**Background**

Contractors who mow orchards, solar parks and banks work where a ride-on mower can tip and a walk-behind one throws stones at its user. They want a remote-controlled four-wheel flail mower that they can steer from a safe distance. We plan 300 a year.

We are a medium-sized farm machinery works. We can cut, form, machine, weld, coat and assemble in-house. Nearby suppliers offer castings, forgings, mouldings, gears, heat treatment, hydraulics, engines, motors and electronics.

**Goals**

- Cut a strip at least 450 mm wide.
- Set the cutting height from 60 mm or less to 150 mm or more, by one person without tools.
- Mow for two hours without refuelling or recharging.
- Climb 15° at 3.5 km/h or more, and turn on firm ground.
- Bring the cutter to rest within 5 s of disengaging it.
- Factory cost of at most €2,500.

**Constraints**

- Pass a 1.2 m gate and under branches 0.9 m above the ground. Length at most 1.7 m, for our dealers' trailers.
- Mass at most 240 kg.
- Electric travel drive at 24 V with 2,000 W installed, to share the dealers' service equipment.
- Any hand lever must stand 250 N at its grip, and any handwheel 15 N m.
- A stop button on the machine, and loss of the radio signal, must each stop travel and shut the machine down. Releasing the button must not restart it. It must not start with the cutter engaged.
- It works in rain, dust and wet grass. Wearing parts are changed by the user.

## Design

## What 240 kg asks of the wheels

I size at the mass limit. On 15° the slope takes 240 × 9.81 × sin 15° = 610 N and rolling about 235 N. On 400 mm tyres that is 845 × 0.2 / 4 = 42 N m a wheel.

Turning is harder. With two-thirds of the mass on the rear axle, each rear wheel carries 785 N. It slips at 0.7 × 785 × 0.2 = 110 N m. A 500 W motor with a 90:1 planetary gearbox gives 72 N m continuously and 120 N m for the seconds of a turn.

The gearbox should see only torque. Each wheel therefore has a stub axle in two 6205 bearings, 40.5 mm apart. The outer one takes 785 × 96 / 40.5 = 1.9 kN, and scrub adds 550 × 200 / 40.5 = 2.7 kN. Its static rating is about 7.8 kN.

## Four choices that fix the layout

| Question | Chosen | Loser, and why |
|---|---|---|
| Energy | Petrol engine, alternator, small lead batteries | Batteries alone: 4.2 kW for 2 h is 8.4 kWh, about €2,100 at €250/kWh. That is most of the cost aim |
| Steering | Two sides at different speeds | Steered front wheels: at 30° lock they need about 131 mm each way, so 1,232 mm over the tyres outside the wheel arms |
| Rotor | Between the axles | Ahead of the front axle: a 20 mm bump lifts the knives 29 mm instead of 14, and the same wheelbase gives over 1.7 m |
| Height | Front wheels swing on a cross tube | Moving the rotor 90 mm upward changes the belt centres by 22 mm, more than a simple idler should take up |

The engine gives 4.8 kW. I allow 6 kW per metre of cut, or 3.3 kW, and 0.9 kW for level travel. On a 15° climb the drives take about 1.75 kW from the engine, so heavy growth must be mown more slowly there.

## One screw sets the height

Both front arms hang from one tube at 510 mm height. A swing from −12° to 30° pitches the chassis about the rear axle and moves the knife tips from 180 to 47 mm above the ground.

An M16 screw jack holds the setting by friction. An electric actuator would add cost for a job done a few times a day. At the lowest cut the front wheels lift about 500 N of chassis. The jack's lever is then only 56 mm, so its force is 500 × 335 / 56 = 3 kN. The wheel needs 3,000 × 0.00735 × 0.22 = 4.9 N m with the front brakes released.

A pin through the screw's tip ends the lift inside the jack. Pins in curved slots end the travel at the lowest cut.

## Knives, belts and a brake on one lever

Twelve pairs of knives at 45 mm pitch cut 543 mm. Two A-section belts turn the rotor at 3,600 × 100 / 106 = 3,400 rpm, which gives 40 m/s at the 113 mm tip radius.

A hand lever pulls an idler onto the belts. This costs less than an electric clutch. A 140 N spring in the cable sets the tension by force, so belt stretch matters less. The grip needs 140 × 92 / 215 = 60 N plus friction.

When the lever is released, a spring and the arm's weight press a pad on the rotor pulley with about 200 N. The torque is 200 × 0.056 × 0.35 = 3.9 N m. With an estimated inertia of 0.03 kg m², the rotor stops in 0.03 × 356 / 3.9 = 2.7 s.

The hood closes in under the rotor at front and rear, and rubber curtains hang to 5 mm below the knives. The skids run 27 mm below the knife circle with the chassis level.

## Making 300 a year

At this volume, laser-cut plate and sawn tube need no tools of their own, while castings would need patterns. Pressing pays best for the wheel discs, at 2,400 a year. The belt cover's draw tool serves only 300, and I accept that for a one-piece shell.

| Pieces | Material | Process | What it asks of the shape |
|---|---|---|---|
| Side plates, deck, lugs, tabs | S235 | Laser | Flat, edge-welded |
| Motor plates, gussets | S355 | Laser | Flat; gearbox screw holes drilled |
| Beams, arms, legs | S235 tube | Saw, bend | Square ends, one radius per bend |
| Hood | S235 | Laser, brake | Open section |
| Box, panel, lid, fan louvre | DC01, 1.5 mm | Laser, brake | Short flanges at seams; louvre flaps bent from the lowest up |
| Wheel discs, belt cover | DC01 | Press | Sloping walls, radii |
| Axles, stubs, pulleys, pins | C45 | Turning | Pulley grooves and bore in one chucking |
| Rotor tube, discs, housings, hubs | S355 | Turning | Rotor ends trued after welding |
| Knives | 42CrMo4 | Laser, bend, harden, grind | One 45° bend |
| Swing bushes | Bronze | Turning, halved | Changed without cutting the frame |

Engine, alternator, gearmotors, tyres, bearings, belts, batteries and controls are bought. The welded frames are powder-coated with their fits masked.

## Current, and cables past a moving axle

The alternator gives 71 A at 28 V. The controllers draw at most 64 A together, so the batteries only start the engine and bridge dips.

The stop button drops a self-holding relay. Travel loses power, the wheel brakes close and the ignition is earthed. Only the start button sets the relay again. A sensor beside the clutch lever blocks the starter while the cutter is engaged.

The electrical box stands behind the rear axle. Cables leave through glands in its front wall. Those for the front motors cross the hood close to the swing axis, so they twist instead of stretching, and run down inside the arms.

An open fan vent in the box's right wall would let rain in. A louvre with four flaps therefore covers it, held by the fan's screws and bedded in sealant along its top. Its gaps come to 4 × 115 × 10.6 = 4,900 mm², which costs some air flow. Behind it the wall has one round hole, because smaller windows would be partly covered by the strips between the flaps. The box has no spare holes, as each would need a plug.

## Build and service

1. Weld and coat the frames, then fit the swing frame, guard and jack.
2. Lift the rotor into the hood from below, and fit its stubs and bearings from outside.
3. Fit the wheel drives, clutch, drive shaft and alternator. Slide in the engine, closing the jaw coupling.
4. Fit belts and pulleys together, then the cover.
5. Equip the box on the bench and bolt it on. Mount the wheels.

Knife bolts draw out toward the middle, so each pair is changed in place. The alternator belt needs the engine slid back.

## Check against the brief

| Target | Verdict |
|---|---|
| Cut 450 mm | Met: 543 mm |
| Height 60 to 150 mm | Met: 47 to 180 mm, without tools |
| Two hours | To be tested: about 4 L of fuel; tank volume to be confirmed |
| 15° at 3.5 km/h | Met by calculation: 42 of 72 N m, 4.2 km/h at rated speed; grip on wet grass, at least 0.27, and engine lubrication on slopes to be tested |
| Turning on firm ground | To be tested: 110 of 120 N m, a thin margin that a grippier surface would use up. If the wheels stall, the gear ratio must rise, for which 4.2 km/h leaves room |
| Cutter stop in 5 s | To be tested, also with a wet pad: 2.7 s estimated dry; 5 s needs a friction of 0.19 |
| Gate, branches, length | Met: 1,020 mm wide, 800 mm high at the highest cut, 1,510 mm long at most |
| 240 kg | To be weighed: 185 kg estimated; 210 would still pass |
| 24 V, 2,000 W | Met as installed, 4 × 500 W; the supply caps joint input at 1.8 kW |
| Lever 250 N | To be tested: 96 MPa in the lever at its cable hole; catch and gate not worked out |
| Handwheel 15 N m | To be tested: 9.3 kN in the jack, 220 MPa in the ram; welds, and the stop pins at the lowest cut, not worked out |
| Stops and start interlock | Missed for the cutter: no stop applies its brake, see below. The rest to be tested: provided for in the circuit |
| Rain, dust and wet grass | To be tested: gasket, filter, glands and fan louvre |
| Wearing parts changed by user | Met for knives, one bolt a pair, and for cutter belts, which come off with their pulleys. Not shown for the alternator belt: a user must try sliding the engine back, and if that is too much, the coupling needs a removable middle piece |
| €2,500 | Open: not costed. The bought units must be quoted and our hours priced before release; engine power, hand jack, hand clutch and tool-free plate work serve it |

Weak spots that stay open or must be watched:

- When a front wheel that carries 600 N downhill scrubs sideways with 420 N at the highest cut, the cross tube sees (600 × 169 + 420 × 544) / 2,190 = 151 MPa in bending. A blow three times as hard would yield it, so the hardest likely blow has to be worked out, and the tube's wall thickened if it comes near. Its arm welds need an endurance test.
- The cutter is disengaged only by hand at the machine. A radio stop kills the engine but does not apply the blade brake. The rotor then runs down with the engine. Before the mower is released for sale, a magnet fed through the stop relay must replace the catch that holds the engaged lever, so that any stop, or a key on the transmitter, frees the lever and brakes the rotor. Its pull has to be worked out, and stones thrown toward the user at the lever tested. The model still has the catch.
- The brake pad must be reset after about 0.5 mm of wear, because the arm multiplies that wear 7.5 times at the idler. Beyond that the brake would fade unnoticed, so the manual that ships with the mower must ask for a check before each day's first start: if the released lever does not leave its cable slack, the pad is reset.
- The wheels run outside the cut, so those on one side flatten uncut grass.
- The rotor must be balanced after welding, and the works needs equipment or a supplier for that.

design.py (build123d, millimetres) builds the pieces and their assembly, and ends with product, the parts list, where each made piece names the folder of its shop programs. Its other words: bodies: what moves as one, the first standing still; joins: how the copies of a body hold; joints: a tree, each at 0 in the pose drawn; stops: copies that meet at the end of a range; loops: pins that close a linkage; couples: gears, screws, belts and cables; rolls: how it runs on the floor; springs: their two ends; cables: drawn only; order: each copy with the way it comes from, and how far; show: about six seconds of the product at work; along: threaded on before the wire is fixed; yearly: how many are made in a year; spec: the ratings, loads, sizes and flows of such a product; drives: what moves each axis; unit: two parts of one bought reducer or screw. Part 1 of 5:

FILE: design.py
"""Remote-controlled four-wheel flail mower. x runs forward from the rear axle, y to the left, z up from the ground."""

from math import acos, asin, atan2, cos, degrees, hypot, radians, sin, sqrt, tan

from build123d import *


RIGHT, LEFT = -1, 1
SIDES = (RIGHT, LEFT)
CLEAR = {3: 3.4, 4: 4.5, 5: 5.5, 6: 6.6, 8: 9, 10: 11}
PITCH = {3: 0.5, 4: 0.7, 5: 0.8, 6: 1, 8: 1.25, 10: 1.5, 16: 2}
PLATE = 5
ON_END = (Align.CENTER, Align.CENTER, Align.MIN)


def toward(point, length, angle):
    return point[0] + length * cos(radians(angle)), point[1] + length * sin(radians(angle))


def turned_about(origin, angle, point):
    return toward(toward(origin, point[0], angle), point[1], angle + 90)


def heading(a, b):
    return degrees(atan2(b[1] - a[1], b[0] - a[0]))


def span(a, b):
    return hypot(b[0] - a[0], b[1] - a[1])


def square_of(side, centre=(0, 0)):
    return [(centre[0] + i * side / 2, centre[1] + j * side / 2) for i in (-1, 1) for j in (-1, 1)]


def circle_of(diameter, count, first=0):
    return [toward((0, 0), diameter / 2, first + 360 * k / count) for k in range(count)]


# ---- Wheels and their drives. Heights along an axle count outward from the gearbox face.
WHEELBASE, TYRE_R = 880, 200
MOTOR_Y, MOTOR_PLATE, HOUSING_FLANGE, WHEEL_MID = 354, 10, 10, 108
GEAR_RATIO, GEAR_PILOT, GEAR_PCD, GEAR_RECESS, GEAR_TAP = 90, 60, 84, 3.2, 18
GEARBOX_END, MOTOR_END, BRAKE_END = -80, -180, -215
MOTOR_SOCKET, SOCKET_THREAD, PLUG_OUTLET = (46, -160), (16, 8), (30, 17)  # radius and place; M16 x 1 and its length; the plug's reach and rise
HOUSING_START, INNER_BEARING, OUTER_BEARING, BEARING_W, HOUSING_END = -2.5, 4.5, 45, 15, 70  # bearings 6205
JOURNAL, BEARING_SEAT = 25.01, 52.015  # k5 and H7: the standing outer rings slide in, and a circlip shuts them in
HUB_START, HUB_END, HUB_PILOT, HUB_FLANGE_T = 74, 142, 50, 6
DISC_T, DISC_R, DISC_DEPTH, RIM_PCD, NUB_PCD = 2.5, 112, 36, 118, 206
HUB_SEAT = WHEEL_MID - DISC_T - HUB_FLANGE_T
DISC_LINE = [(0, 0), (78, 0), (89, DISC_DEPTH - DISC_T), (DISC_R, DISC_DEPTH - DISC_T)]
DISC_BEND, DISC_BORE, NUB_HOLE = 6, HUB_PILOT + 0.6, 9.5
LUGS, TYRE_SQUEEZE, WHEEL_TURN = 12, 1.5, {0: 38, WHEELBASE: 8}
KEY_6, KEY_8, KEY_8_LONG, KEY_8_SHORT = (6, 6, 32), (8, 7, 25), (8, 7, 40), (8, 7, 20)  # DIN 6885 form A
KEY_DEPTH = {6: 3.5, 8: 4}
AXLE_KEYS = [(KEY_6, 20, -27), (KEY_8_LONG, 25, 100)]  # key, shaft, middle
AXLE = [(0, -46), (9.985, -46, 1), (9.985, -8), (JOURNAL / 2, -8, 0.8), (JOURNAL / 2, OUTER_BEARING + BEARING_W), (16, OUTER_BEARING + BEARING_W, 1),
        (16, HUB_START, 0.5), (12.485, HUB_START), (12.485, HUB_END - 1, 1), (0, HUB_END - 1)]
CIRCLIP_GROOVE = (23.9, INNER_BEARING - 1.3, INNER_BEARING)  # DIN 471, 25 x 1.2
HOUSING_GROOVE = (55, INNER_BEARING - 2.15, INNER_BEARING)  # DIN 472, 52 x 2
HOUSING_OUTSIDE = [(GEAR_PILOT / 2 - 0.03, HOUSING_START, 0.8), (GEAR_PILOT / 2 - 0.03, MOTOR_PLATE), (52, MOTOR_PLATE, 0.5), (52, MOTOR_PLATE + HOUSING_FLANGE, 1),
                   (33, MOTOR_PLATE + HOUSING_FLANGE), (33, HOUSING_END, 1)]
HOUSING_INSIDE = [(23.5, HOUSING_END, 0.5), (23.5, OUTER_BEARING + BEARING_W), (BEARING_SEAT / 2, OUTER_BEARING + BEARING_W), (BEARING_SEAT / 2, HOUSING_START, 0.8)]
HUB = [(28, HUB_START, 1), (28, HUB_SEAT), (HUB_PILOT / 2, HUB_SEAT), (HUB_PILOT / 2, 114, 1), (18, 114), (18, HUB_END, 0.5), (12.5, HUB_END), (12.5, HUB_START, 0.8)]
SPACER = [(23, 0), (25.8, 0, 0.3), (25.8, OUTER_BEARING - INNER_BEARING - BEARING_W, 0.3), (23, OUTER_BEARING - INNER_BEARING - BEARING_W)]
END_WASHER = (38, 4)
END_TAP = 22

# ---- Chassis
SIDE_Y = 290
INNER_Y = SIDE_Y - PLATE
BEAM, BEAM_TOP = (100, 50, 3), 309
LEG = (40, 60, 3)
LEG_FOOT, LEG_R, LEG_BEND, LEG_TOP, CAP_T = 56, 200, 30, 80, 2
TUBE_40, TUBE_30, RIB = (40, 40, 3), (30, 30, 2), (30, 15, 1.5)
BOX_FRONT, BOX_FLOOR, BOX_TOP, BOX_Y, BOX_T = -88, 210, 542.5, 365, 1.5
RAIL_Y, RAIL_END, RAIL_FRONT, RAIL_BOLTS = 240, -292, -92, (-262, -122)
RAIL_SLEEVE, RAIL_SLEEVE_L = (14, 2.5), 28.5  # the floor bolts clamp through these
DECK_X, DECK_Y, DECK_TOP = (-45, 415), (-232, 110), BEAM_TOP + PLATE
DECK_BEAM_X, DECK_RIB_Y = 400, (-168, -22)
DECK_RIB_L = DECK_BEAM_X - (TUBE_40[0] + BEAM[0]) / 2
CRANK, ROTOR, ALTERNATOR, SWING = (175, 420), (625, 260), (-2, 395), (640, 510)
ENGINE_FOOT_PITCH, ENGINE_FOOT_T, NUT_BAR = (162, 80), 12, (18, 104, 8)  # four M8; a tapped bar lies on each pair of feet
ENGINE_Y = -95
ENGINE_FEET = [(CRANK[0] + i * ENGINE_FOOT_PITCH[0] / 2, ENGINE_Y + j * ENGINE_FOOT_PITCH[1] / 2) for i in (-1, 1) for j in (-1, 1)]
FLANGE_BOLTS, FLANGE_T = 70, 14  # UCF205
HOOD_T, HOOD_TOP, HOOD_FRONT, HOOD_LIP = 3, 405, 772, 174
HOOD = [(500, HOOD_LIP), (462, 330), (540, HOOD_TOP), (705, HOOD_TOP), (HOOD_FRONT, 340), (752, HOOD_LIP)]  # both walls close in under the rotor
RIB_X, RIB_L = (590, 680), 450
SKID = [(440, 170), (580, 125), (655, 125), (705, 175)]
SKID_W = 30
# A curtain hangs from each lip of the hood to 5 below the knives. It is 33 long and the lips are 38 from the knife circle, so it cannot fold into it
CURTAIN_Z, CURTAIN_HALF, CURTAIN_BOLT_Z, CURTAIN_BOLTS, CURTAIN_T, STRIP_T = (-33, 26), 280, 14, (-250, -125, 0, 125, 250), 4, 3
SHAFT_GUARD_R, SHAFT_GUARD_ARC, SHAFT_GUARD_W, SHAFT_GUARD_T = 98, (2.5, 357.5), 115, 2  # its open seam passes the key for the set screws
SHAFT_GUARD_NOTCH = (146, 230, 18)  # the arc and depth that the alternator's belt passes
ALTERNATOR_Y, ALTERNATOR_L, ALTERNATOR_EAR, ALTERNATOR_SWING, ALTERNATOR_BELT_Y, UPRIGHT_T = 155, 132, 64, 4, 175, 8
EAR_T = 18
ALTERNATOR_GUARD, ALTERNATOR_GUARD_Y = (-56, 110, 472), (168, 192, 214)  # rear, front and top; flanges, face and foot
ALTERNATOR_GUARD_BOLTS = [(x, -205) for x in (60, 96)]
CABLE_PITCH, CABLE_RISE, CABLE_BRACKET_T, CABLE_BRACKET_X, GROMMET_D = 28, 33, 3, 556, 14
GROMMET = [(5, -3), (8.5, -3, 1), (8.5, 0), (GROMMET_D / 2, 0), (GROMMET_D / 2, CABLE_BRACKET_T), (8.5, CABLE_BRACKET_T), (8.5, CABLE_BRACKET_T + 3, 1), (5, CABLE_BRACKET_T + 3)]

# ---- Belt drive. The case's own sizes run from the crankshaft toward the rotor.
CASE_L, CASE_SLOPE = span(CRANK, ROTOR), heading(CRANK, ROTOR)
CASE_T, CASE_R, CASE_FLANGE, CASE_DEPTH, CASE_STEP = 1.2, 80, 102, 97, 9
CASE_SCREWS = [(-93, 0), (137, 93), (55, -93), (330, -93), (CASE_L + 66, -66)]
CASE_BULGE = [(122, -8), (139, -56)]
CASE_RIDGE = [(220, -59), (383, 72)]
CASE_WINDOWS = [[(44, 47, 2), (232, 50, 2), (182, 6, 3), (160, 29, 20), (128, 38, 20), (54, 37, 2)],
                [(252, 48, 2), (284, 43, 2), (198, -29, 2), (192, -20, 2), (250, 31, 2)],
                [(296, 51, 2), (336, 50, 2), (215, -50, 2), (206, -42, 2), (297, 35, 2)]]
CASE_ARCS = [(-25, 95), (155, 275)]
SCREEN_T, SCREEN_HALF, SCREEN_SLOT, SCREEN_PITCH = 1.5, 58, (44, 5), 12  # keeps fingers out of the vents
BELT_W, BELT_H, BELT_PITCH, GROOVE_ANGLE, GROOVE_DEPTH = 13, 8, 15, 34, 12  # A section, ISO 4183, for pulleys up to 118
ENGINE_PULLEY_R, ROTOR_PULLEY_R, ALTERNATOR_PULLEY_R, PULLEY_W = 53, 56, 43, 35
RING_START, RING_END, RING_SCREW = SIDE_Y + 2, SIDE_Y + 36, 29.5  # inner ring of a UCF205
GROOVES = (10, 10 + BELT_PITCH)
CRANK_NOSE, CRANK_END, CRANK_KEY, CRANK_PULLEY_W = 166, 209, 186, 18
JAW_R, JAW_HUB, JAW_GAP, JAW_SCREW = 27, 25.4, 12.7, 12  # jaw coupling L095
COUPLING_Y = CRANK_NOSE + CRANK_PULLEY_W
SHAFT_Y = COUPLING_Y + JAW_HUB + JAW_GAP
KEEPER_D, KEEPER_L, BELT_KEEPERS = 16, 72, [turned_about(CRANK, CASE_SLOPE, (45, 66)), toward(CRANK, 65, -90)]  # they lift the slack belts off the engine pulley
BELT_KEEPER = [(0, 0), (KEEPER_D / 2, 0, 1), (KEEPER_D / 2, KEEPER_L, 0.5), (0, KEEPER_L)]

# ---- Clutch and blade brake. The lever draws the cable 31: 23 lift the idler, 4 press the tension spring on, and the rest is slack, so that the brake bears.
# Engaged, that spring pulls 140 N and keeps 80 N in the belts' slack run; 70 N at the grip work it. Released, the belts have 18 of slack,
# and the return spring presses the pad on the rotor pulley with 200 N: 3.9 N m stop the rotor in 3 s
IDLER_PIVOT, IDLER_ARM, IDLER_WAY, IDLER_RELEASE, IDLER_TAKE_UP, ARM_Y, ARM_T = (556, 303), 266, 168, 6, 3, 316, 8
IDLER_R, IDLER_HUB = 38, 38  # the largest wheel that the cover's bulge takes; the belts are of the kind made for back-side idlers
IDLER = toward(IDLER_PIVOT, IDLER_ARM, IDLER_WAY)
BOSS_D, BOSS_BORE, BOSS_FLANGE, BOSS_PIN = 28, 20, 1, 18
BOSS_L = ARM_Y + ARM_T - SIDE_Y - BOSS_FLANGE
IDLER_SPACER_L = BOSS_L + 2 * BOSS_FLANGE + 0.3
IDLER_BOSS = [(BOSS_BORE / 2, 0, 0.5), (BOSS_D / 2, 0, 0.5), (BOSS_D / 2, BOSS_L, 0.5), (BOSS_BORE / 2, BOSS_L, 0.5)]
IDLER_SPACER = [(5.25, 0), (BOSS_PIN / 2 - 0.05, 0, 0.5), (BOSS_PIN / 2 - 0.05, IDLER_SPACER_L, 0.5), (5.25, IDLER_SPACER_L)]
TAB_T, TAB_W, PAD_T = 4, 22, 4
PAD_BACK, PAD_STUD, SHOE_GAP, SHOE_W = 2, 18, 5, 16  # two thin nuts on the pad's M6 stud set it to the pulley, and take up its wear
STUD_ROOT, SHOE_HOLE = ROTOR_PULLEY_R + PAD_T + PAD_BACK, RING_END + PULLEY_W / 2 - ARM_Y - ARM_T
BRAKE_CENTRE = toward((0, 0), span(IDLER_PIVOT, ROTOR), heading(IDLER_PIVOT, ROTOR) - IDLER_WAY - IDLER_RELEASE)  # the rotor's axis, seen from the released arm
PULL_ARM, PULL_WAY, PULL_SLIDE, ROD_REACH, SPRING_REACH, CABLE_TAB_RISE = 230, 104, 4, 12, 34, 126
PULL_AT = toward(IDLER_PIVOT, PULL_ARM, IDLER_WAY)
SPRING_D, SPRING_WIRE, SPRING_L, TENSION_WIRE, TENSION_L, ROD_END = 16, 1.6, 118, 2.2, 48, -66
LEVER_PIVOT, LEVER_LEAN, LEVER_THROW, LEVER_EYE, LEVER_L, LEVER_W, LEVER_T, LEVER_TAIL = (24, 440), 12, 22, 92, 215, 16, 8, 38
LEVER_OVER = 0.5  # the lever goes this far past the catch, so that the hook drops freely
LEVER_Y, LEVER_WAY, CABLE_EYE_T = INNER_Y - 2.5 - LEVER_T, 90 - LEVER_LEAN, 4
SENSOR_AT, SENSOR_L, SENSOR_TAB, SENSOR_REACH = (-28, LEVER_W / 2 + 1), 45, 7, 8.5  # it sees the tail of the released lever
GATE_T, GATE_TOP, GATE_END, GATE_Y, GATE_CABLE = 3, 556, 122, 258, (LEVER_Y - CABLE_EYE_T / 2, 526)
CATCH_PIN, CATCH_PIN_D, CATCH_PIN_L, CATCH_REACH, CATCH_LIFT, CATCH_T, CATCH_SHOULDER = 130, 6, 14, 29, 18, 3, (7, 4)
CATCH_PIN_AT = toward(LEVER_PIVOT, CATCH_PIN, LEVER_WAY)
CATCH_PIVOT = toward(CATCH_PIN_AT, CATCH_REACH, 180)
CATCH_Y, CATCH_RISE = LEVER_Y - CATCH_SHOULDER[1] - 0.5, CATCH_PIVOT[1] - GATE_TOP
GATE_FOOT = CRANK[1] + sqrt(SHAFT_GUARD_R ** 2 - (CRANK[0] - GATE_END) ** 2)

# ---- Rotor
ROTOR_TUBE, ROTOR_HALF, ROTOR_DISC, DISC_FACE, STUB_PCD = (88.9, 4), 276, 12, 266, 48
DISC_SEAT, DISC_RIM, STUB_SEAT, STUB_PILOT = 83, 0.5, 71, 30  # the discs lie in counterbores; seat and pilot for the stubs are cut after welding
KNIFE_PIN, KNIFE_PITCH, KNIFE_ROWS = 64, 45, (0, 1, 2, 0, 2, 1, 2, 1, 0, 1, 2, 0)  # this order balances in two planes
KNIFE_T, KNIFE_W, KNIFE_SHANK, KNIFE_BLADE, KNIFE_BEND, KNIFE_R, KNIFE_BEVEL, KNIFE_LAND = 4, 32, 27, 30, 45, 10, 30, 0.5  # the tips run at R 113, 3.4 inside the side plates
KNIFE_RUN_OUT, BUSH_D, BUSH_L, STUB_FLANGE = 12, 14, 9, 10
FORK = BUSH_L + 0.3  # between the bare faces of two lugs
LUG_TAB, LUG_HOLE = 2.5, 7.3  # a tab on each lug stands in a hole of the tube
LUG_HOLES = [(30 + 120 * row, (k - (len(KNIFE_ROWS) - 1) / 2) * KNIFE_PITCH) for k, row in enumerate(KNIFE_ROWS)]  # angle and place of each pair
PULLEY_KEY = RING_END + PULLEY_W / 2 - 1
STUB_HEAD = [(0, -8), (14.97, -8, 1), (14.97, 0), (34, 0, 0.5), (34, STUB_FLANGE, 0.5), (15, STUB_FLANGE)]
STUB_SHOULDER, STUB_FLOAT = RING_START - DISC_FACE, 2  # the idle end floats, to take up the width of the welded chassis
SHAFT_COLLAR = (INNER_Y - SHAFT_Y - 1, RING_START - SHAFT_Y)  # between its two bearings
DRIVE_STUB = [*STUB_HEAD, (15, STUB_SHOULDER, 0.5), (12.49, STUB_SHOULDER), (12.49, RING_END + PULLEY_W - 1 - DISC_FACE, 1), (0, RING_END + PULLEY_W - 1 - DISC_FACE)]
IDLE_STUB = [*STUB_HEAD, (15, STUB_SHOULDER - STUB_FLOAT, 0.5), (12.49, STUB_SHOULDER - STUB_FLOAT), (12.49, RING_END + 2 - DISC_FACE, 1), (0, RING_END + 2 - DISC_FACE)]
DRIVE_SHAFT = [(0, 0), (12.49, 0, 1), (12.49, SHAFT_COLLAR[0]), (15, SHAFT_COLLAR[0], 0.5), (15, SHAFT_COLLAR[1], 0.5),
               (12.49, SHAFT_COLLAR[1]), (12.49, RING_END + PULLEY_W - 1 - SHAFT_Y, 1), (0, RING_END + PULLEY_W - 1 - SHAFT_Y)]
DRIVE_SHAFT_KEYS = [(KEY_8_SHORT, 25, JAW_HUB - JAW_SCREW), (KEY_8, 25, PULLEY_KEY - SHAFT_Y)]
STUB_KEYS = [(KEY_8, 25, PULLEY_KEY - DISC_FACE)]
BEARING_CAP = [(33.5, 16), (36, 16), (36, 45, 2), (0, 45), (0, 42.5), (31, 42.5), (31, 27), (33.5, 27)]  # covers the rotor's idle end
ROTOR_DISC_RIM = [(DISC_SEAT / 2 - 0.05, -ROTOR_DISC, 1), (DISC_SEAT / 2 - 0.05, DISC_RIM, 0.5)]
ROTOR_DISC_SECTION = [(STUB_PILOT / 2, -ROTOR_DISC, 0.5), *ROTOR_DISC_RIM, (STUB_SEAT / 2, DISC_RIM), (STUB_SEAT / 2, 0), (STUB_PILOT / 2, 0, 0.8)]
TUBE_END = [(ROTOR_TUBE[0] / 2 - ROTOR_TUBE[1], DISC_FACE - ROTOR_DISC), (DISC_SEAT / 2, DISC_FACE - ROTOR_DISC), (DISC_SEAT / 2, ROTOR_HALF, 0.5), (ROTOR_TUBE[0] / 2, ROTOR_HALF)]
ROTOR_TUBE_SECTION = TUBE_END + [(r, -z, *more) for r, z, *more in TUBE_END[::-1]]
PIVOT_BUSH = [(5.1, 0), (BUSH_D / 2 - 0.05, 0, 0.3), (BUSH_D / 2 - 0.05, BUSH_L, 0.3), (5.1, BUSH_L)]

# ---- Front swing and its jack
CROSS_TUBE, CROSS_HALF = (33.7, 4), 362
SWING_BORE, SWING_JOURNAL = 33, (246, 296)  # the tube is turned 0.1 under this size between these places
ARM_IN, ARM_SLOPE, ARM_R, ARM_X = MOTOR_Y - LEG[1], -12, 120, 892
ARM_CORNER = (ARM_X - SWING[0]) / cos(radians(ARM_SLOPE))
ARM_TANGENT = ARM_R * tan(radians(90 + ARM_SLOPE) / 2)
ARM_TOP = ARM_CORNER - ARM_TANGENT - TUBE_40[0] / 2
ARM_CENTRE = (ARM_X - ARM_R, toward(SWING, ARM_CORNER, ARM_SLOPE)[1] - ARM_TANGENT)
ARM_DROP = ARM_CENTRE[1] - BEAM_TOP
ARM_CABLE, FOOT_CABLE, FOOT_HOLE = 48, (ARM_X - WHEELBASE, -6), 32  # the motor's cable enters the arm near the swing axis, and leaves through the foot's cap
SWING_RANGE = (-12, 30)  # the chassis pitches about the rear axle: cutting height 180 to 47
GUSSET_Y, GUSSET_T, STOP_R, STOP_ANGLE, STOP_D, STOP_L = 324, 8, 90, -87, 24, 38
STOP_SPARE = 1  # the slots run this far past the top of the lift, so that the jack cannot press the stop pins on their ends
STOP_PIN = [(0, 0), (STOP_D / 2, 0, 0.5), (STOP_D / 2, STOP_L, 0.5), (0, STOP_L)]
SLEEVE_L, SLEEVE_BOLTS, SHELL_L, SHELL_SPLIT, SHELL_HOLE, NIPPLE_THREAD = 60, [(-32, -55), (32, -55)], 40, 0.25, 6.5, 7.5
SLEEVE = [(17.5, 0, 0.5), (25, 0, 1), (25, SLEEVE_L, 1), (20, SLEEVE_L, 1), (20, SLEEVE_L - SHELL_L - 1), (17.5, SLEEVE_L - SHELL_L - 1)]
SLEEVE_BUSH = [(SWING_BORE / 2, -SHELL_L, 0.5), (19.98, -SHELL_L, 0.8), (19.98, 0), (24, 0), (24, 3.5, 0.5), (SWING_BORE / 2, 3.5, 0.5)]
BUMPER, BUMPER_L, BUMPER_RISE, BUMPER_Y = (40, 40, 2), 205, 7, 330
BAR, BAR_HALF, BAR_R, BAR_BEND, BAR_END = (22, 2), 358, 44, 28, 40
BAR_AT = toward(ARM_CENTRE, ARM_R + LEG[0] / 2 + BUMPER_L + BAR[0] / 2, BUMPER_RISE)
LAMP_ANGLE, LAMP_Y, LAMP_BOLT = 66, 322, 22
JACK_Y, JACK_FOOT, JACK_LEVER, JACK_LEVER_ANGLE, JACK_OFFSET, EYE_T = -175, (DECK_BEAM_X, 336), 120, 169, 38, 8
POST, POST_Z, RAM_Z, SCREW_END, JACK_THREAD = (34, 3.5), (-112, 20), (20, 178), -110, 16
THRUST_BEARING, THRUST_RACE, GUIDE_BUSH = (12, 26, 9), 2.5, (12, 18, 12)  # bearing 51101
SCREW_COLLAR, SCREW_PILOT, SCREW_PIN = (2.5, 7.5), (13, -98), (5, 20)  # a pin through the screw's plain tip lands under the ram's nut and ends the lift
CAP_FOOT = SCREW_COLLAR[1] + THRUST_BEARING[2]
POST_CAP = [(9, CAP_FOOT, 0.5), (13.35, CAP_FOOT, 0.8), (13.35, POST_Z[1]), (POST[0] / 2, POST_Z[1]), (POST[0] / 2, 30, 1), (9, 30, 0.5)]
JACK_SCREW = [(0, SCREW_END), (SCREW_PILOT[0] / 2, SCREW_END, 0.5), (SCREW_PILOT[0] / 2, SCREW_PILOT[1]), (8, SCREW_PILOT[1] + 1.5), (8, SCREW_COLLAR[0]),
              (11.5, SCREW_COLLAR[0], 0.5), (11.5, SCREW_COLLAR[1], 0.5), (5.98, SCREW_COLLAR[1]), (5.98, 55, 0.8), (0, 55)]
RAM_D, RAM_BORE, RAM_NUT, RAM_FORK, PIN_ACCESS = 26.5, 21, 24, 12, 7  # hollow below its nut, with a cross hole through which the pin is driven
NUT_FOOT = RAM_Z[1] - RAM_NUT
RAM = [(0, RAM_Z[0]), (RAM_D / 2, RAM_Z[0], 0.5), (RAM_D / 2, RAM_Z[1], 1), (0, RAM_Z[1])]
HANDWHEEL_PIN, JACK_RELIEF = 43, (13, SCREW_COLLAR[0] - 4, SCREW_COLLAR[0])


def jack_pin(swing):
    return toward(SWING, JACK_LEVER, JACK_LEVER_ANGLE + swing)


def jack_length(swing):
    return sqrt(span(JACK_FOOT, jack_pin(swing)) ** 2 - JACK_OFFSET ** 2)


JACK_LEAN = 90 - heading(JACK_FOOT, jack_pin(0)) - degrees(asin(JACK_OFFSET / span(JACK_FOOT, jack_pin(0))))
SCREW_PIN_Z = NUT_FOOT - jack_length(SWING_RANGE[0]) - SCREW_PIN[0] / 2
PIN_ACCESS_Z = jack_length(0) + SCREW_PIN_Z

# ---- Front guard; its own sizes run up its slope from GUARD_AT.
GUARD_AT, GUARD_SLOPE, GUARD_TUBE, GUARD_Y, GUARD_H, GUARD_R, GUARD_START, GUARD_T = (735, 485), 44, (20, 1.5), 270, 220, 50, -10, 2
GUARD_ROWS, GUARD_PITCH, GUARD_HOLE, GUARD_BOLTS = ((192, 19), (168, 20), (50, 19), (26, 20)), 24, 9, [(728, 424), (758, 424)]

# ---- Electrical box
BOX_HEEL, BOX_KNEE, BOX_SLOPE, BOX_CHEEK = (-298, BOX_FLOOR), (-311, 428), 50, -62
BOX_LEAN = heading(BOX_HEEL, BOX_KNEE)
PANEL_L = (BOX_TOP - BOX_KNEE[1]) / sin(radians(BOX_SLOPE))
BOX_BROW = toward(BOX_KNEE, PANEL_L, BOX_SLOPE)
WALL_X, FLOOR_Z, TUB_Y = BOX_FRONT - BOX_T, BOX_FLOOR + BOX_T, BOX_Y - BOX_T
PANEL_LIP, PANEL_BOLT_Y, PANEL_BOLT_DROP, PANEL_SIDE_BOLT = 36, 245, 20, (67, -18)
CONTROLS_AT, METER_Y, START_Y, POWER_Y, TOGGLE_Y, STOP_Y = 106, 281, 218, 159, 104, 50
FAN_AT, FAN_HOLES, FAN_T, FAN_GUARD_T = (-185, 361), 124.5, 25, 1  # 140 fan
FAN_VENT, LOUVRE_FLAP, LOUVRE_LEAN, LOUVRE_TOPS = 116, (116, 20), 35, (52, 24, -4, -32)  # a round hole in the wall, and the flaps that keep rain out of it
LATCH_X, LATCH_RIVETS, KEEPER_RIVETS, EAR, EAR_OUT = -135, [(0, 470), (0, 508)], [(-9, 531), (9, 531)], (36, 522), 4
# The lid's foam gasket, 4 thick, is pressed to 2.8 on a seat and on the panel's flange. Water outside it runs off through a notch in each wall
GASKET, GASKET_W, GASKET_T, SEAT_TOP, SEAT_W, SEAT_END = (-211, -93, 358), 8, 4, BOX_TOP - 2.8, (12, 16), -197
FILTER, FILTER_CUT, DRAINS = 148, 125, [(x, side * 345) for x in (-270, -104) for side in SIDES]
HINGE_AT, HINGE_HALF, HINGE_T, HINGE_SCREWS, HINGE_SCREW_X = (-90, BOX_TOP + BOX_T + 3), 250, 1.2, (-225, -75, 75, 225), -75
LID_OPEN, RIVET_NUT_D, RIVET_NUT_L = 101, 7, 11  # open, the lid leans on the tank
BATTERY, BATTERY_X, STRAP_X, STRAP_BOLT_Y = (77, 181, 167), -246, -258, 201  # 12 V 20 Ah
CONTROLLER, CONTROLLER_AT = (96, 140, 44), (-150, 157)
CONTROLLER_HOLES = [(i * 42, j * 45) for i in (-1, 1) for j in (-1, 1)]
GLAND_Z, GLANDS_LOW, GLANDS_HIGH = BEAM_TOP - TUBE_40[1] - CABLE_RISE, [k * CABLE_PITCH for k in range(-2, 3)], [*[(y, 385) for y in (30, 120, 150, 70)], (-235, 420)]
BOARD, BOARD_AT, BOARD_GAP, BOARD_CORNER = (140, 80, 1.6), (-90, 466), 10, 2
BOARD_HOLES = [(i * (BOARD[0] / 2 - 5), j * (BOARD[1] / 2 - 5)) for i in (-1, 0, 1) for j in (-1, 1)]
PIN_STEP = {"VH": (3.96, 0), "XH": (2.5, 0), "Micro-Fit": (3, 0), "Mini-Fit": (5.5, -90)}  # JST and Molex sockets: distance and direction from pin to pin
BOARD_PLUGS = {"supply": ("Mini-Fit", -52, -30.5), "contactor": ("Micro-Fit", -34, -32), "stop": ("Micro-Fit", -16, -32), "engine": ("VH", 16, -32), "lamp": ("VH", 36, -32), "fan": ("VH", 52, -32),
               "panel": ("VH", -44, 32), "left drive": ("XH", -15, 33), "right drive": ("XH", 16, 33), "receiver": ("XH", 44, 33), "clutch": ("XH", -60, 14)}
SWITCHGEAR_Z, CONTACTOR_Y, ISOLATOR_Y, FUSE_Y, CONTROL_FUSE_Y, SWITCHGEAR_HOLES, RECEIVER_AT = 462, 70, 160, 240, 316, 29, (-230, 470)
SOCKET_AT, ANTENNA_AT = (-130, 505), (-190, 490)


# ================================================================ sketches
def outline(points):
    """A face from corners (x, y) or (x, y, radius)."""
    edges, ends = [], []
    for k, corner in enumerate(points):
        p, before, after = (Vector(*q[:2]) for q in (corner, points[k - 1], points[(k + 1) % len(points)]))
        a = b = p
        if len(corner) > 2 and corner[2]:
            u, v = (before - p).normalized(), (after - p).normalized()
            half = acos(u.dot(v)) / 2
            a, b = p + u * corner[2] / tan(half), p + v * corner[2] / tan(half)
            edges.append(Edge.make_three_point_arc(a, p + (u + v).normalized() * corner[2] * (1 / sin(half) - 1), b))
        ends.append((a, b))
    edges += [Edge.make_line(b, a) for (_, b), (a, _) in zip(ends, ends[1:] + ends[:1]) if (a - b).length > 1e-6]
    face = Face(Wire(edges))
    return face if face.normal_at().Z > 0 else -face


def beside(points, distance):
    """The line that runs at this distance to the left of a line of corners."""
    ways = [heading(a, b) for a, b in zip(points, points[1:])]
    turns = [((b - a + 180) % 360 - 180) / 2 for a, b in zip(ways[:1] + ways, ways + ways[-1:])]
    return [toward(p, distance / cos(radians(turn)), way + turn + 90) for p, way, turn in zip(points, ways[:1] + ways, turns)]


def sheet_faces(points, t, r):
    """Both faces of a bent sheet that lies to the left of a line, with their bend radii."""
    left = [(heading(b, c) - heading(a, b)) % 360 < 180 for a, b, c in zip(points, points[1:], points[2:])]
    near = [0, *(r + t * turn for turn in left), 0]
    far = [0, *(r + t * (not turn) for turn in left), 0]
    return [(*p[:2], q) for p, q in zip(points, near)], [(*p, q) for p, q in zip(beside(points, t), far)]


def bent(points, t, r):
    near, far = sheet_faces(points, t, r)
    return outline(near + far[::-1])


def chamfered(points):
    """A turned section's corners (radius, z) or (radius, z, chamfer), with the chamfers drawn out."""
    corners = []
    for k, p in enumerate(points):
        corners += [toward(p, p[2], heading(p, q)) for q in (points[k - 1], points[(k + 1) % len(points)])] if len(p) > 2 else [p]
    return corners


def turned(points):
    return Plane.XZ * outline(chamfered(points))


def box_section(size):
    w, h, wall = size
    return Face(rounded(-w / 2, -h / 2, w / 2, h / 2, 2 * wall).outer_wire(), [rounded(wall - w / 2, wall - h / 2, w / 2 - wall, h / 2 - wall, wall).outer_wire()])


def tube_section(size):
    return Face(Wire.make_circle(size[0] / 2), [Wire.make_circle(size[0] / 2 - size[1])])


def discs(places, d):
    return [Pos(*p) * Face(Wire.make_circle(d / 2)) for p in places]


def arc_slot(centre, radius, start, end, width):
    """A curved slot with round ends."""
    spot = lambda r, a: toward(centre, r, a)
    out, inside = radius + width / 2, radius - width / 2
    face = Face(Wire([Edge.make_three_point_arc(spot(out, start), spot(out, (start + end) / 2), spot(out, end)),
                      Edge.make_three_point_arc(spot(out, end), toward(spot(radius, end), width / 2, end + 90), spot(inside, end)),
                      Edge.make_three_point_arc(spot(inside, end), spot(inside, (start + end) / 2), spot(inside, start)),
                      Edge.make_three_point_arc(spot(inside, start), toward(spot(radius, start), width / 2, start - 90), spot(out, start))]))
    return face if face.normal_at().Z > 0 else -face


def sector(inside, out, start, end):
    spot = lambda r, a: toward((0, 0), r, a)
    return Face(Wire([Edge.make_three_point_arc(spot(out, start), spot(out, (start + end) / 2), spot(out, end)), Edge.make_line(spot(out, end), spot(inside, end)),
                      Edge.make_three_point_arc(spot(inside, end), spot(inside, (start + end) / 2), spot(inside, start)), Edge.make_line(spot(inside, start), spot(out, start))]))


def oblong(length, width):
    return outline([(i * length / 2, j * width / 2, width / 2) for i, j in ((-1, -1), (1, -1), (1, 1), (-1, 1))])


def rounded(x0, y0, x1, y1, r=0):
    return outline([(x0, y0, r), (x1, y0, r), (x1, y1, r), (x0, y1, r)])


def hexagon(flats):
    return outline(circle_of(flats / cos(radians(30)), 6))


def keyseat(key, shaft, middle):
    """The pocket for a key, open toward +x."""
    return Plane((shaft / 2 - KEY_DEPTH[key[0]], 0, middle), x_dir=(0, 0, 1), z_dir=(1, 0, 0)) * oblong(key[2], key[0])


def keyway_top(key, bore):
    return bore / 2 + key[1] - KEY_DEPTH[key[0]] + 0.3


def keyway(key, bore):
    return rounded(0, -key[0] / 2, keyway_top(key, bore), key[0] / 2)


def groove(radius, middle, depth=GROOVE_DEPTH):
    floor = BELT_W / 2 - depth * tan(radians(GROOVE_ANGLE / 2))
    return [(radius, middle - BELT_W / 2), (radius - depth, middle - floor), (radius - depth, middle + floor), (radius, middle + BELT_W / 2)]


def path(*steps):
    """A tube's centre line from the origin along +x: lengths, and (angle, radius) for bends to the left."""
    spot, way, edges = (0, 0), 0, []
    for step in steps:
        if isinstance(step, tuple):
            centre = toward(spot, step[1], way + 90)
            middle, end = (toward(centre, step[1], way - 90 + step[0] * share) for share in (0.5, 1))
            edges.append(Edge.make_three_point_arc(spot, middle, end))
            way += step[0]
        else:
            end = toward(spot, step, way)
            edges.append(Edge.make_line(spot, end))
        spot = end
    return Wire(edges)


def case_point(s, t):
    return turned_about(CRANK, CASE_SLOPE, (s, t))


# ================================================================ wheels and axles
def make_tyre():
    seat = DISC_DEPTH - DISC_T + TYRE_SQUEEZE
    half = [(81, 0), (81, 9), (88, seat - 4.5), (93, seat), (DISC_R + 1, seat), (DISC_R + 1, 41), (120, 41), (122, 30), (144, 30), (146, 48), (154, 48), (157, 44), (166, 41), (174, 33), (179, 22), (181, 9)]
    with BuildPart() as part:
        revolve(Plane.XZ * outline(half[1:] + [(r, -z) for r, z in half[:0:-1]]), Axis.Z)
        for side in SIDES:
            tread = [(-16, 4), (3, 7), (12, -13), (34, -44), (12, -43), (-8, -18)]
            lug = extrude(Plane.YZ.offset(150) * outline([(y, side * z) for y, z in tread]), 52, mode=Mode.PRIVATE)
            lug &= extrude(Plane.XZ * outline([(158, -47), (180, -47), (193, -32), (TYRE_R - 0.6, -12), (TYRE_R - 0.6, 12), (193, 32), (180, 47), (158, 47)]), 40, both=True, mode=Mode.PRIVATE)
            add([Rot(0, 0, 360 / LUGS * (k + (side > 0) / 2) + 7) * lug for k in range(LUGS)])
            with Locations([Rot(0, 0, 360 / LUGS * (k + 0.5)) * Pos(133, 0, side * 33) for k in range(LUGS)]):
                Box(30, 6, 10)
            with Locations([(*p, side * (seat + 2.5)) for p in circle_of(NUB_PCD, 6)]):
                Cylinder(4.5, 10)
    return part.part


def make_wheel_disc():
    with BuildPart() as part:
        revolve(Plane.XZ * bent(DISC_LINE, DISC_T, DISC_BEND), Axis.Z)
        extrude(discs([(0, 0)], DISC_BORE) + discs(circle_of(RIM_PCD, 6), CLEAR[8]) + discs(circle_of(NUB_PCD, 6), NUB_HOLE), DISC_DEPTH, mode=Mode.SUBTRACT)
    return part.part


def make_hub():
    with BuildPart() as part:
        revolve(turned(HUB), Axis.Z)
        extrude(keyway(KEY_8, 25), HUB_END, mode=Mode.SUBTRACT)
    return part.part


def make_hub_flange():
    with BuildPart() as part:
        Cylinder(70, HUB_FLANGE_T, align=ON_END)
        extrude(discs([(0, 0)], HUB_PILOT + 0.4) + discs(circle_of(RIM_PCD, 6), CLEAR[8]), HUB_FLANGE_T, mode=Mode.SUBTRACT)
    return part.part


def make_shaft(section, keys):
    """A turned shaft with its keyseats and an M10 thread in its outer end."""
    with BuildPart() as part:
        revolve(turned(section), Axis.Z)
        for key in keys:
            extrude(keyseat(*key), 6, mode=Mode.SUBTRACT)
        with Locations((0, 0, section[-1][1])):
            Hole(5, END_TAP)
            Hole(4.25, END_TAP + 4)
    return part.part


def make_axle():
    d, low, high = CIRCLIP_GROOVE
    with BuildPart() as part:
        add(make_shaft(AXLE, AXLE_KEYS))
        revolve(turned([(d / 2, low), (13, low), (13, high), (d / 2, high)]), Axis.Z, mode=Mode.SUBTRACT)
    return part.part


def make_axle_housing():
    d, low, high = HOUSING_GROOVE
    with BuildPart() as part:
        revolve(turned(HOUSING_OUTSIDE + HOUSING_INSIDE), Axis.Z)
        extrude(Plane.XY.offset(low) * discs([(0, 0)], d)[0], high - low, mode=Mode.SUBTRACT)
        extrude(discs(circle_of(GEAR_PCD, 4, 45), CLEAR[8]), HOUSING_END, mode=Mode.SUBTRACT)
    return part.part


def make_round(section):
    with BuildPart() as part:
        revolve(turned(section), Axis.Z)
    return part.part


def make_bearing_spacer():
    return make_round(SPACER)


def make_ring(bore, outside, height, start=0):
    return make_round([(bore / 2, start), (outside / 2, start), (outside / 2, start + height), (bore / 2, start + height)])


def make_race(bore, outside, width, eased):
    """A bearing ring, chamfered at the diameter that is seated."""
    return make_round([(d / 2, z, 0.8) if d == eased else (d / 2, z) for d, z in ((bore, 0), (outside, 0), (outside, width), (bore, width))])


def make_end_washer():
    return make_ring(CLEAR[10], *END_WASHER)


def make_circlip():
    with BuildPart() as part:
        extrude(sector(CIRCLIP_GROOVE[0] / 2, 15.5, 15, 345), 1.2)
    return part.part


def make_housing_circlip():
    with BuildPart() as part:
        extrude(sector(23, HOUSING_GROOVE[0] / 2, 15, 345), 2)
    return part.part


def make_key(key):
    with BuildPart() as part:
        extrude(oblong(key[2], key[0]), key[1])
    return part.part


def make_gearbox():
    with BuildPart() as part:
        revolve(turned([(6.05, GEARBOX_END), (45, GEARBOX_END, 1), (45, -20), (50, -20, 1), (50, 0, 1), (GEAR_PILOT / 2, 0), (GEAR_PILOT / 2, -GEAR_RECESS), (22, -GEAR_RECESS),
                        (22, -9), (17.05, -9), (17.05, -47.8), (36, -47.8), (36, -68), (6.05, -68)]), Axis.Z)
        with Locations(circle_of(GEAR_PCD, 4, 45)):
            Hole(4, GEAR_TAP)
    return part.part


def make_gearbox_output():
    with BuildPart() as part:
        revolve(turned([(0, -67.8), (34, -67.8), (34, -48), (17, -48), (17, -9), (10, -9, 0.8), (10, -48), (0, -48)]), Axis.Z)
        extrude(keyway(KEY_6, 20), -47, mode=Mode.SUBTRACT)
    return part.part


def make_motor_stator():
    with BuildPart() as part:
        revolve(turned([(6.05, MOTOR_END), (43, MOTOR_END, 2), (43, GEARBOX_END), (6.05, GEARBOX_END), (6.05, GEARBOX_END - 10), (24.5, GEARBOX_END - 10),
                        (24.5, MOTOR_END + 12), (6.05, MOTOR_END + 12)]), Axis.Z)
        socket = Plane.YZ.offset(MOTOR_SOCKET[0]) * Pos(0, MOTOR_SOCKET[1])
        extrude(socket * discs([(0, 0)], 22)[0], -8)
        extrude(socket * discs([(0, 0)], SOCKET_THREAD[0])[0], SOCKET_THREAD[1])
    return part.part


def make_motor_plug():
    with BuildPart() as part:
        revolve(turned([(SOCKET_THREAD[0] / 2, 0), (11, 0, 0.5), (11, 26, 2), (0, 26), (0, SOCKET_THREAD[1] + 1), (SOCKET_THREAD[0] / 2, SOCKET_THREAD[1] + 1)]), Axis.Z)
        extrude(Plane.YZ * discs([(0, PLUG_OUTLET[1])], 15)[0], PLUG_OUTLET[0])
    return part.part


def make_motor_rotor():
    with BuildPart() as part:
        revolve(turned([(0, MOTOR_END - 10), (28, MOTOR_END - 10), (28, MOTOR_END - 4), (6, MOTOR_END - 4), (6, MOTOR_END + 12.2), (24, MOTOR_END + 12.2),
                        (24, GEARBOX_END - 10.2), (6, GEARBOX_END - 10.2), (6, -68), (0, -68)]), Axis.Z)
    return part.part


def make_motor_brake():
    with BuildPart() as part:
        revolve(turned([(0, BRAKE_END - 6), (8, BRAKE_END - 6, 1), (8, BRAKE_END), (40, BRAKE_END, 4), (40, MOTOR_END), (30, MOTOR_END), (30, MOTOR_END - 10.3), (0, MOTOR_END - 10.3)]), Axis.Z)
        extrude(Plane.XY.offset(BRAKE_END - 5) * Pos(20, 0) * oblong(56, 14), -4)  # its hand release, which latches open; drawn as one with it
    return part.part


# ================================================================ chassis
def make_plate(corners, t, *holes):
    """A flat laser-cut piece: its outline, less the faces given."""
    with BuildPart() as part:
        extrude(outline(corners), t)
        for faces in holes:
            extrude(faces, t, dir=(0, 0, 1), mode=Mode.SUBTRACT)
    return part.part


def make_box_tube(size, length, holes=(), d=0, through=True):
    """A sawn box tube along z; holes (x, z) are drilled from its +y face."""
    with BuildPart() as part:
        extrude(box_section(size), length)
        for x, z in holes:
            with Locations(Pos(x, size[1] / 2, z) * Rot(-90, 0, 0)):
                Hole(d / 2, size[1] if through else size[2] + 1)
    return part.part


def make_round_tube(size, length):
    with BuildPart() as part:
        extrude(tube_section(size), length)
    return part.part


def make_bent_tube(section, steps):
    with BuildPart() as part:
        sweep(Plane.YZ * section, path(*steps))
    return part.part


def side_plate_corners(side):
    rear = [(-18, BEAM_TOP), (BEAM[0] / 2, BEAM_TOP), (BEAM[0] / 2, 240, 10), (390, 200, 60), SKID[0], *[(*p, 15) for p in SKID[1:3]], SKID[3],
            (HOOD[-1][0] + 4, HOOD_LIP - 4, 3), (HOOD_FRONT + 3, 280, 10), (865, 295, 20), (865, 400, 60), (795, 470, 60), (610, 470, 200)]
    if side == LEFT:
        return rear + [(420, 450, 60), (270, 360, 60), (60, 360, 60), (-18, 410)]
    return rear + [(385, 452, 40), (*case_point(-39, CASE_FLANGE + 1), CASE_FLANGE - 8), (75, 490, 20), (6, 497, 14), (-18, 430)]


def make_side_plate(side):
    holes = [discs([ROTOR], 70), discs(square_of(FLANGE_BOLTS, ROTOR), CLEAR[10]), discs(GUARD_BOLTS, CLEAR[8]),
             discs([turned_about(SWING, 0, p) for p in SLEEVE_BOLTS], CLEAR[8]),
             [arc_slot(SWING, STOP_R, STOP_ANGLE + SWING_RANGE[0] - STOP_SPARE + 0.3, STOP_ANGLE + SWING_RANGE[1] - 0.3, STOP_D + 1)]]
    if side == RIGHT:
        holes += [discs([CRANK], 40), discs(square_of(FLANGE_BOLTS, CRANK), CLEAR[10]), discs([IDLER_PIVOT, LEVER_PIVOT, *BELT_KEEPERS], 10.5),
                  discs([case_point(*p) for p in CASE_SCREWS], 5), [arc_slot(IDLER_PIVOT, PULL_ARM, IDLER_WAY - IDLER_TAKE_UP, IDLER_WAY + IDLER_RELEASE + 1, TAB_W + 4)]]
    return make_plate(side_plate_corners(side), PLATE, *holes)


def make_right_side_plate():
    return make_side_plate(RIGHT)


def make_left_side_plate():
    return make_side_plate(LEFT)


def make_rear_beam():
    return make_box_tube(BEAM, 2 * MOTOR_Y)


def make_deck_beam():
    return make_box_tube(TUBE_40, 2 * INNER_Y)


def make_deck_rib():
    return make_box_tube(TUBE_30, DECK_RIB_L)


TOP_TUBE_HOLES = [(HINGE_SCREW_X - BOX_FRONT - TUBE_40[0] / 2, SIDE_Y - y) for y in HINGE_SCREWS]


def make_top_tube():
    return make_box_tube(TUBE_40, 2 * SIDE_Y, TOP_TUBE_HOLES, RIVET_NUT_D, False)


def make_rail_tube():
    return make_box_tube(TUBE_30, 2 * MOTOR_Y)


def make_rail():
    with BuildPart() as part:
        add(make_box_tube(TUBE_30, RAIL_FRONT - RAIL_END, [(0, x - RAIL_END) for x in RAIL_BOLTS], CLEAR[8]))
        with Locations([Pos(0, -TUBE_30[1] / 2, x - RAIL_END) * Rot(90, 0, 0) for x in RAIL_BOLTS]):
            Hole(RAIL_SLEEVE[0] / 2 + 0.25, TUBE_30[2] + 1)
    return part.part


def make_rail_sleeve():
    return make_round_tube(RAIL_SLEEVE, RAIL_SLEEVE_L)


def make_hood_rib():
    return make_box_tube(RIB, RIB_L)


REAR_LEG = (LEG_FOOT, (LEG_BEND, LEG_R), LEG_TOP)
FRONT_ARM = (ARM_DROP, (90 + ARM_SLOPE, ARM_R), ARM_TOP)
PUSH_BAR = (BAR_END, (BAR_BEND, BAR_R), 2 * BAR_HALF, (BAR_BEND, BAR_R), BAR_END)
GUARD_RIM = (GUARD_H - GUARD_R - GUARD_START, (90, GUARD_R), 2 * (GUARD_Y - GUARD_R), (90, GUARD_R), GUARD_H - GUARD_R - GUARD_START)


def make_rear_leg():
    return make_bent_tube(box_section(LEG), REAR_LEG)


def make_leg_cap():
    return make_plate([(i * (LEG[0] / 2 - 1), j * (LEG[1] / 2 - 1), 5) for i, j in ((-1, -1), (1, -1), (1, 1), (-1, 1))], CAP_T)


def motor_holes():
    return discs([(0, 0)], GEAR_PILOT + 0.4), discs(circle_of(GEAR_PCD, 4, 45), CLEAR[8])

def make_rear_motor_plate():
    top, shelf = BEAM_TOP + 6 - TYRE_R, BOX_FLOOR - TYRE_R
    return make_plate([(-166, shelf, 4), (-144, -68, 30), (-113, -97, 30), (58, -60, 45), (58, top, 6), (-56, top, 6), (-56, shelf, 3)], MOTOR_PLATE, *motor_holes())


def make_front_motor_plate():
    top = BEAM_TOP - TYRE_R
    return make_plate([(-58, -58, 56), (58, -58, 56), (58, top, 6), (-58, top, 6)], MOTOR_PLATE, *motor_holes())


def make_deck():
    (x0, x1), (y0, y1) = DECK_X, DECK_Y
    return make_plate([(x0, y0, 8), (x1, y0, 8), (x1, y1, 8), (x0, y1, 8)], PLATE, discs(ENGINE_FEET, CLEAR[8]), discs(ALTERNATOR_GUARD_BOLTS, 6),
                      [rounded(75, -10, 355, 75, 20), rounded(290, -135, 355, -40, 20), rounded(125, -150, 225, -40, 20)])


def make_nut_bar():
    w, length, t = NUT_BAR
    return make_plate([(i * w / 2, j * length / 2, 4) for i, j in ((-1, -1), (1, -1), (1, 1), (-1, 1))], t, discs([(0, side * ENGINE_FOOT_PITCH[1] / 2) for side in SIDES], 8))


def make_alternator_upright():
    foot, top = DECK_TOP - ALTERNATOR[1], ALTERNATOR_EAR + 13
    return make_plate([(-42, foot), (68, foot), (68, top, 4), (-54, top, 4), (-54, foot + 12)], UPRIGHT_T,
                      discs([(0, 0)], 2 * ALTERNATOR_PULLEY_R + 2), discs([(0, side * ALTERNATOR_EAR) for side in SIDES], 8))


def make_alternator_guard():
    (rear, front, top), (flange, face, foot), t = ALTERNATOR_GUARD, ALTERNATOR_GUARD_Y, SHAFT_GUARD_T
    low, high, back = DECK_TOP + 2 * t, top - 2 * t, rear + 2 * t
    with BuildPart() as part:
        extrude(Plane.XZ.offset(face - t) * rounded(back, low, front, high), t)
        extrude(Plane.XZ * discs([CRANK], 2 * SHAFT_GUARD_R + 4)[0], face, mode=Mode.SUBTRACT)
        extrude(Plane.YZ.offset(back + 2) * bent([(-face, high), (-face, top), (-flange, top)][::-1], t, t), 133)
        extrude(Plane.XY.offset(low + 2) * bent([(rear, -flange), (rear, -face), (back, -face)], t, t), high - low - 4)
        extrude(Plane.YZ.offset(DECK_X[0] + 8) * bent([(-foot, DECK_TOP), (t - face, DECK_TOP), (t - face, low)], t, t), front - DECK_X[0] - 10)
        extrude(Plane.XY.offset(DECK_TOP) * Sketch(discs(ALTERNATOR_GUARD_BOLTS, CLEAR[6])), t, mode=Mode.SUBTRACT)
    return part.part


def make_cable_bracket():
    half, top = CABLE_PITCH + 15, CABLE_RISE + 15
    return make_plate([(-half, 0), (half, 0), (half, top, 12), (-half, top, 12)], CABLE_BRACKET_T, discs([(k * CABLE_PITCH, CABLE_RISE) for k in (-1, 0, 1)], GROMMET_D))


def hood_wall(lip, top, way):
    """On the outside of the hood's front (way 1) or rear wall: x along its lip, y up the wall."""
    return Plane((lip[0], 0, lip[1]), x_dir=(0, way, 0), z_dir=(way * (top[1] - lip[1]), 0, way * (lip[0] - top[0])))


HOOD_WALLS = [hood_wall(HOOD[-1], HOOD[-2], 1), hood_wall(HOOD[0], HOOD[1], -1)]
CURTAIN_HOLES = [(y, CURTAIN_BOLT_Z) for y in CURTAIN_BOLTS]


def make_hood():
    with BuildPart() as part:
        extrude(Plane.XZ * bent(HOOD[::-1], HOOD_T, HOOD_T), INNER_Y, both=True)
        extrude([wall * f for wall in HOOD_WALLS for f in discs(CURTAIN_HOLES, CLEAR[6])], HOOD_T + 1, both=True, mode=Mode.SUBTRACT)
    return part.part


def make_skid():
    with BuildPart() as part:
        extrude(Plane.XZ * bent(SKID[::-1], PLATE, 15), SKID_W / 2, both=True)
    return part.part


def curtain_corners():
    low, high = CURTAIN_Z
    return [(-CURTAIN_HALF, low, 3), (CURTAIN_HALF, low, 3), (CURTAIN_HALF, high, 3), (-CURTAIN_HALF, high, 3)]


def make_curtain():
    return make_plate(curtain_corners(), CURTAIN_T, discs(CURTAIN_HOLES, CLEAR[6]))


def make_curtain_strip():
    return make_plate([(-CURTAIN_HALF, -12, 3), (CURTAIN_HALF, -12, 3), (CURTAIN_HALF, 12, 3), (-CURTAIN_HALF, 12, 3)], STRIP_T, discs([(y, 0) for y in CURTAIN_BOLTS], CLEAR[6]))


def make_shaft_guard():
    with BuildPart() as part:
        extrude(sector(SHAFT_GUARD_R - SHAFT_GUARD_T, SHAFT_GUARD_R, *SHAFT_GUARD_ARC), SHAFT_GUARD_W)
        extrude(sector(SHAFT_GUARD_R - 5, SHAFT_GUARD_R + 5, *SHAFT_GUARD_NOTCH[:2]), SHAFT_GUARD_NOTCH[2], mode=Mode.SUBTRACT)
    return part.part


def make_tab(reach, *holes, t=TAB_T):
    """A tab that is welded on by its edge; holes are (diameter, reach)."""
    half = TAB_W / 2
    return make_plate([(-half, 0), (half, 0), (half, reach + half, 6), (-half, reach + half, 6)], t, [discs([(0, y)], d)[0] for d, y in holes])


def make_cable_tab():
    return make_tab(ROD_REACH, (CLEAR[6], ROD_REACH))


def make_spring_tab():
    return make_tab(SPRING_REACH, (5, SPRING_REACH))


def make_sensor_tab():
    return make_tab(SENSOR_REACH, (8.4, SENSOR_REACH))


def make_catch_tab():
    return make_tab(CATCH_RISE, (5, CATCH_RISE))


def gate_slot():
    """Where the lever meets the gate: its rear edge when pulled past the catch, its front edge when released."""
    reach = lambda lean, z, edge: LEVER_PIVOT[0] + (z - LEVER_PIVOT[1]) * tan(radians(lean)) + edge * LEVER_W / 2 / cos(radians(lean))
    return reach(LEVER_LEAN - LEVER_OVER, GATE_TOP - GATE_T, -1), reach(LEVER_LEAN + LEVER_THROW, GATE_TOP, 1)


def make_gate():
    rear = BOX_FRONT + TUBE_40[0]
    with BuildPart() as part:
        extrude(Plane.XZ.offset(GATE_Y) * bent([(GATE_END, GATE_FOOT), (GATE_END, GATE_TOP), (rear, GATE_TOP), (rear, 516)], GATE_T, GATE_T), INNER_Y - GATE_Y)
        extrude(Plane.YZ.offset(-15) * bent([(-INNER_Y, GATE_TOP), (-SIDE_Y - 3 * GATE_T, GATE_TOP), (-SIDE_Y - 3 * GATE_T, GATE_TOP - 20)], GATE_T, GATE_T), GATE_END + 8)
        extrude(Plane.XY.offset(GATE_TOP) * rounded(gate_slot()[0], -LEVER_Y - LEVER_T - 1, gate_slot()[1], -LEVER_Y + 1), -GATE_T, mode=Mode.SUBTRACT)
        extrude(Plane.XY.offset(GATE_TOP) * rounded(68, -LEVER_Y, 104, CATCH_PIN_L + 1 - LEVER_Y - LEVER_T), -GATE_T, mode=Mode.SUBTRACT)  # passes the catch pin
        extrude(Plane.YZ.offset(GATE_END) * discs([(-GATE_CABLE[0], GATE_CABLE[1])], CLEAR[6])[0], -GATE_T, mode=Mode.SUBTRACT)
    return part.part


# ================================================================ swing frame, jack and guard
def cross_tube_section():
    r, journal, (start, end) = CROSS_TUBE[0] / 2, SWING_BORE / 2 - 0.05, SWING_JOURNAL
    half = [(r, start - 2), (journal, start), (journal, end), (r, end + 2), (r, CROSS_HALF), (r - CROSS_TUBE[1], CROSS_HALF)]
    return half + [(radius, -z) for radius, z in half[::-1]]


def make_cross_tube():
    return make_round(cross_tube_section())


def make_arm_head():
    return make_box_tube(TUBE_40, LEG[1])


def arm_hole(side):
    """The cable's hole in the inner face of a front arm, with z pointing into the arm."""
    line = path(*FRONT_ARM)
    at = line @ 1 - (line % 1) * (ARM_CABLE - TUBE_40[0] / 2)
    return Plane((at.X, at.Y, side * LEG[1] / 2), z_dir=(0, 0, -side))


def make_arm(side):
    with BuildPart() as part:
        add(make_bent_tube(box_section(LEG), FRONT_ARM))
        extrude(arm_hole(side) * discs([(0, 0)], GROMMET_D)[0], LEG[2] + 1, mode=Mode.SUBTRACT)
    return part.part


def make_front_arm():
    return make_arm(RIGHT)


def make_left_front_arm():
    return make_arm(LEFT)


def make_arm_foot():
    return make_box_tube(BEAM, LEG[1], [(FOOT_CABLE[0], LEG[1] / 2)], FOOT_HOLE, False)


def make_foot_cap():
    w, h = (size / 2 - BEAM[2] - 0.15 for size in BEAM[:2])
    return make_plate([(i * w, j * h, BEAM[2]) for i, j in ((-1, -1), (1, -1), (1, 1), (-1, 1))], CABLE_BRACKET_T, discs([FOOT_CABLE], GROMMET_D))


def make_bumper_tube():
    return make_box_tube(BUMPER, BUMPER_L)


def make_push_bar():
    return make_bent_tube(tube_section(BAR), PUSH_BAR)


def make_ball_knob():
    with BuildPart() as part:
        Sphere(18)
        with Locations((0, 0, 2)):
            Cylinder(BAR[0] / 2 - 0.3, 22, align=(Align.CENTER, Align.CENTER, Align.MAX), mode=Mode.SUBTRACT)
    return part.part


def make_gusset():
    under = -LEG[0] / 2
    return make_plate([(-14, under), (101, under), (96, -90, 14), (-1, -116, 14)], GUSSET_T, discs([toward((0, 0), STOP_R, STOP_ANGLE - ARM_SLOPE)], CLEAR[10]))


def make_stop_pin():
    return make_shaft(STOP_PIN, [])


def make_sleeve():
    with BuildPart() as part:
        revolve(turned(SLEEVE), Axis.Z)
        with Locations(Pos(0, 25, SLEEVE_L / 2) * Rot(-90, 0, 0)):
            Hole(3, 10)
    return part.part


def make_sleeve_bush():
    """One half of a flanged bush. With the sleeve slid inward the halves are laid on the tube; the grease nipple's tip keeps them from turning"""
    with BuildPart() as part:
        revolve(turned(SLEEVE_BUSH), Axis.Z)
        split(bisect_by=Plane.XZ.offset(-SHELL_SPLIT), keep=Keep.BOTTOM)
        extrude(Plane.XZ * discs([(0, -SLEEVE_L / 2)], SHELL_HOLE)[0], -25, mode=Mode.SUBTRACT)
    return part.part
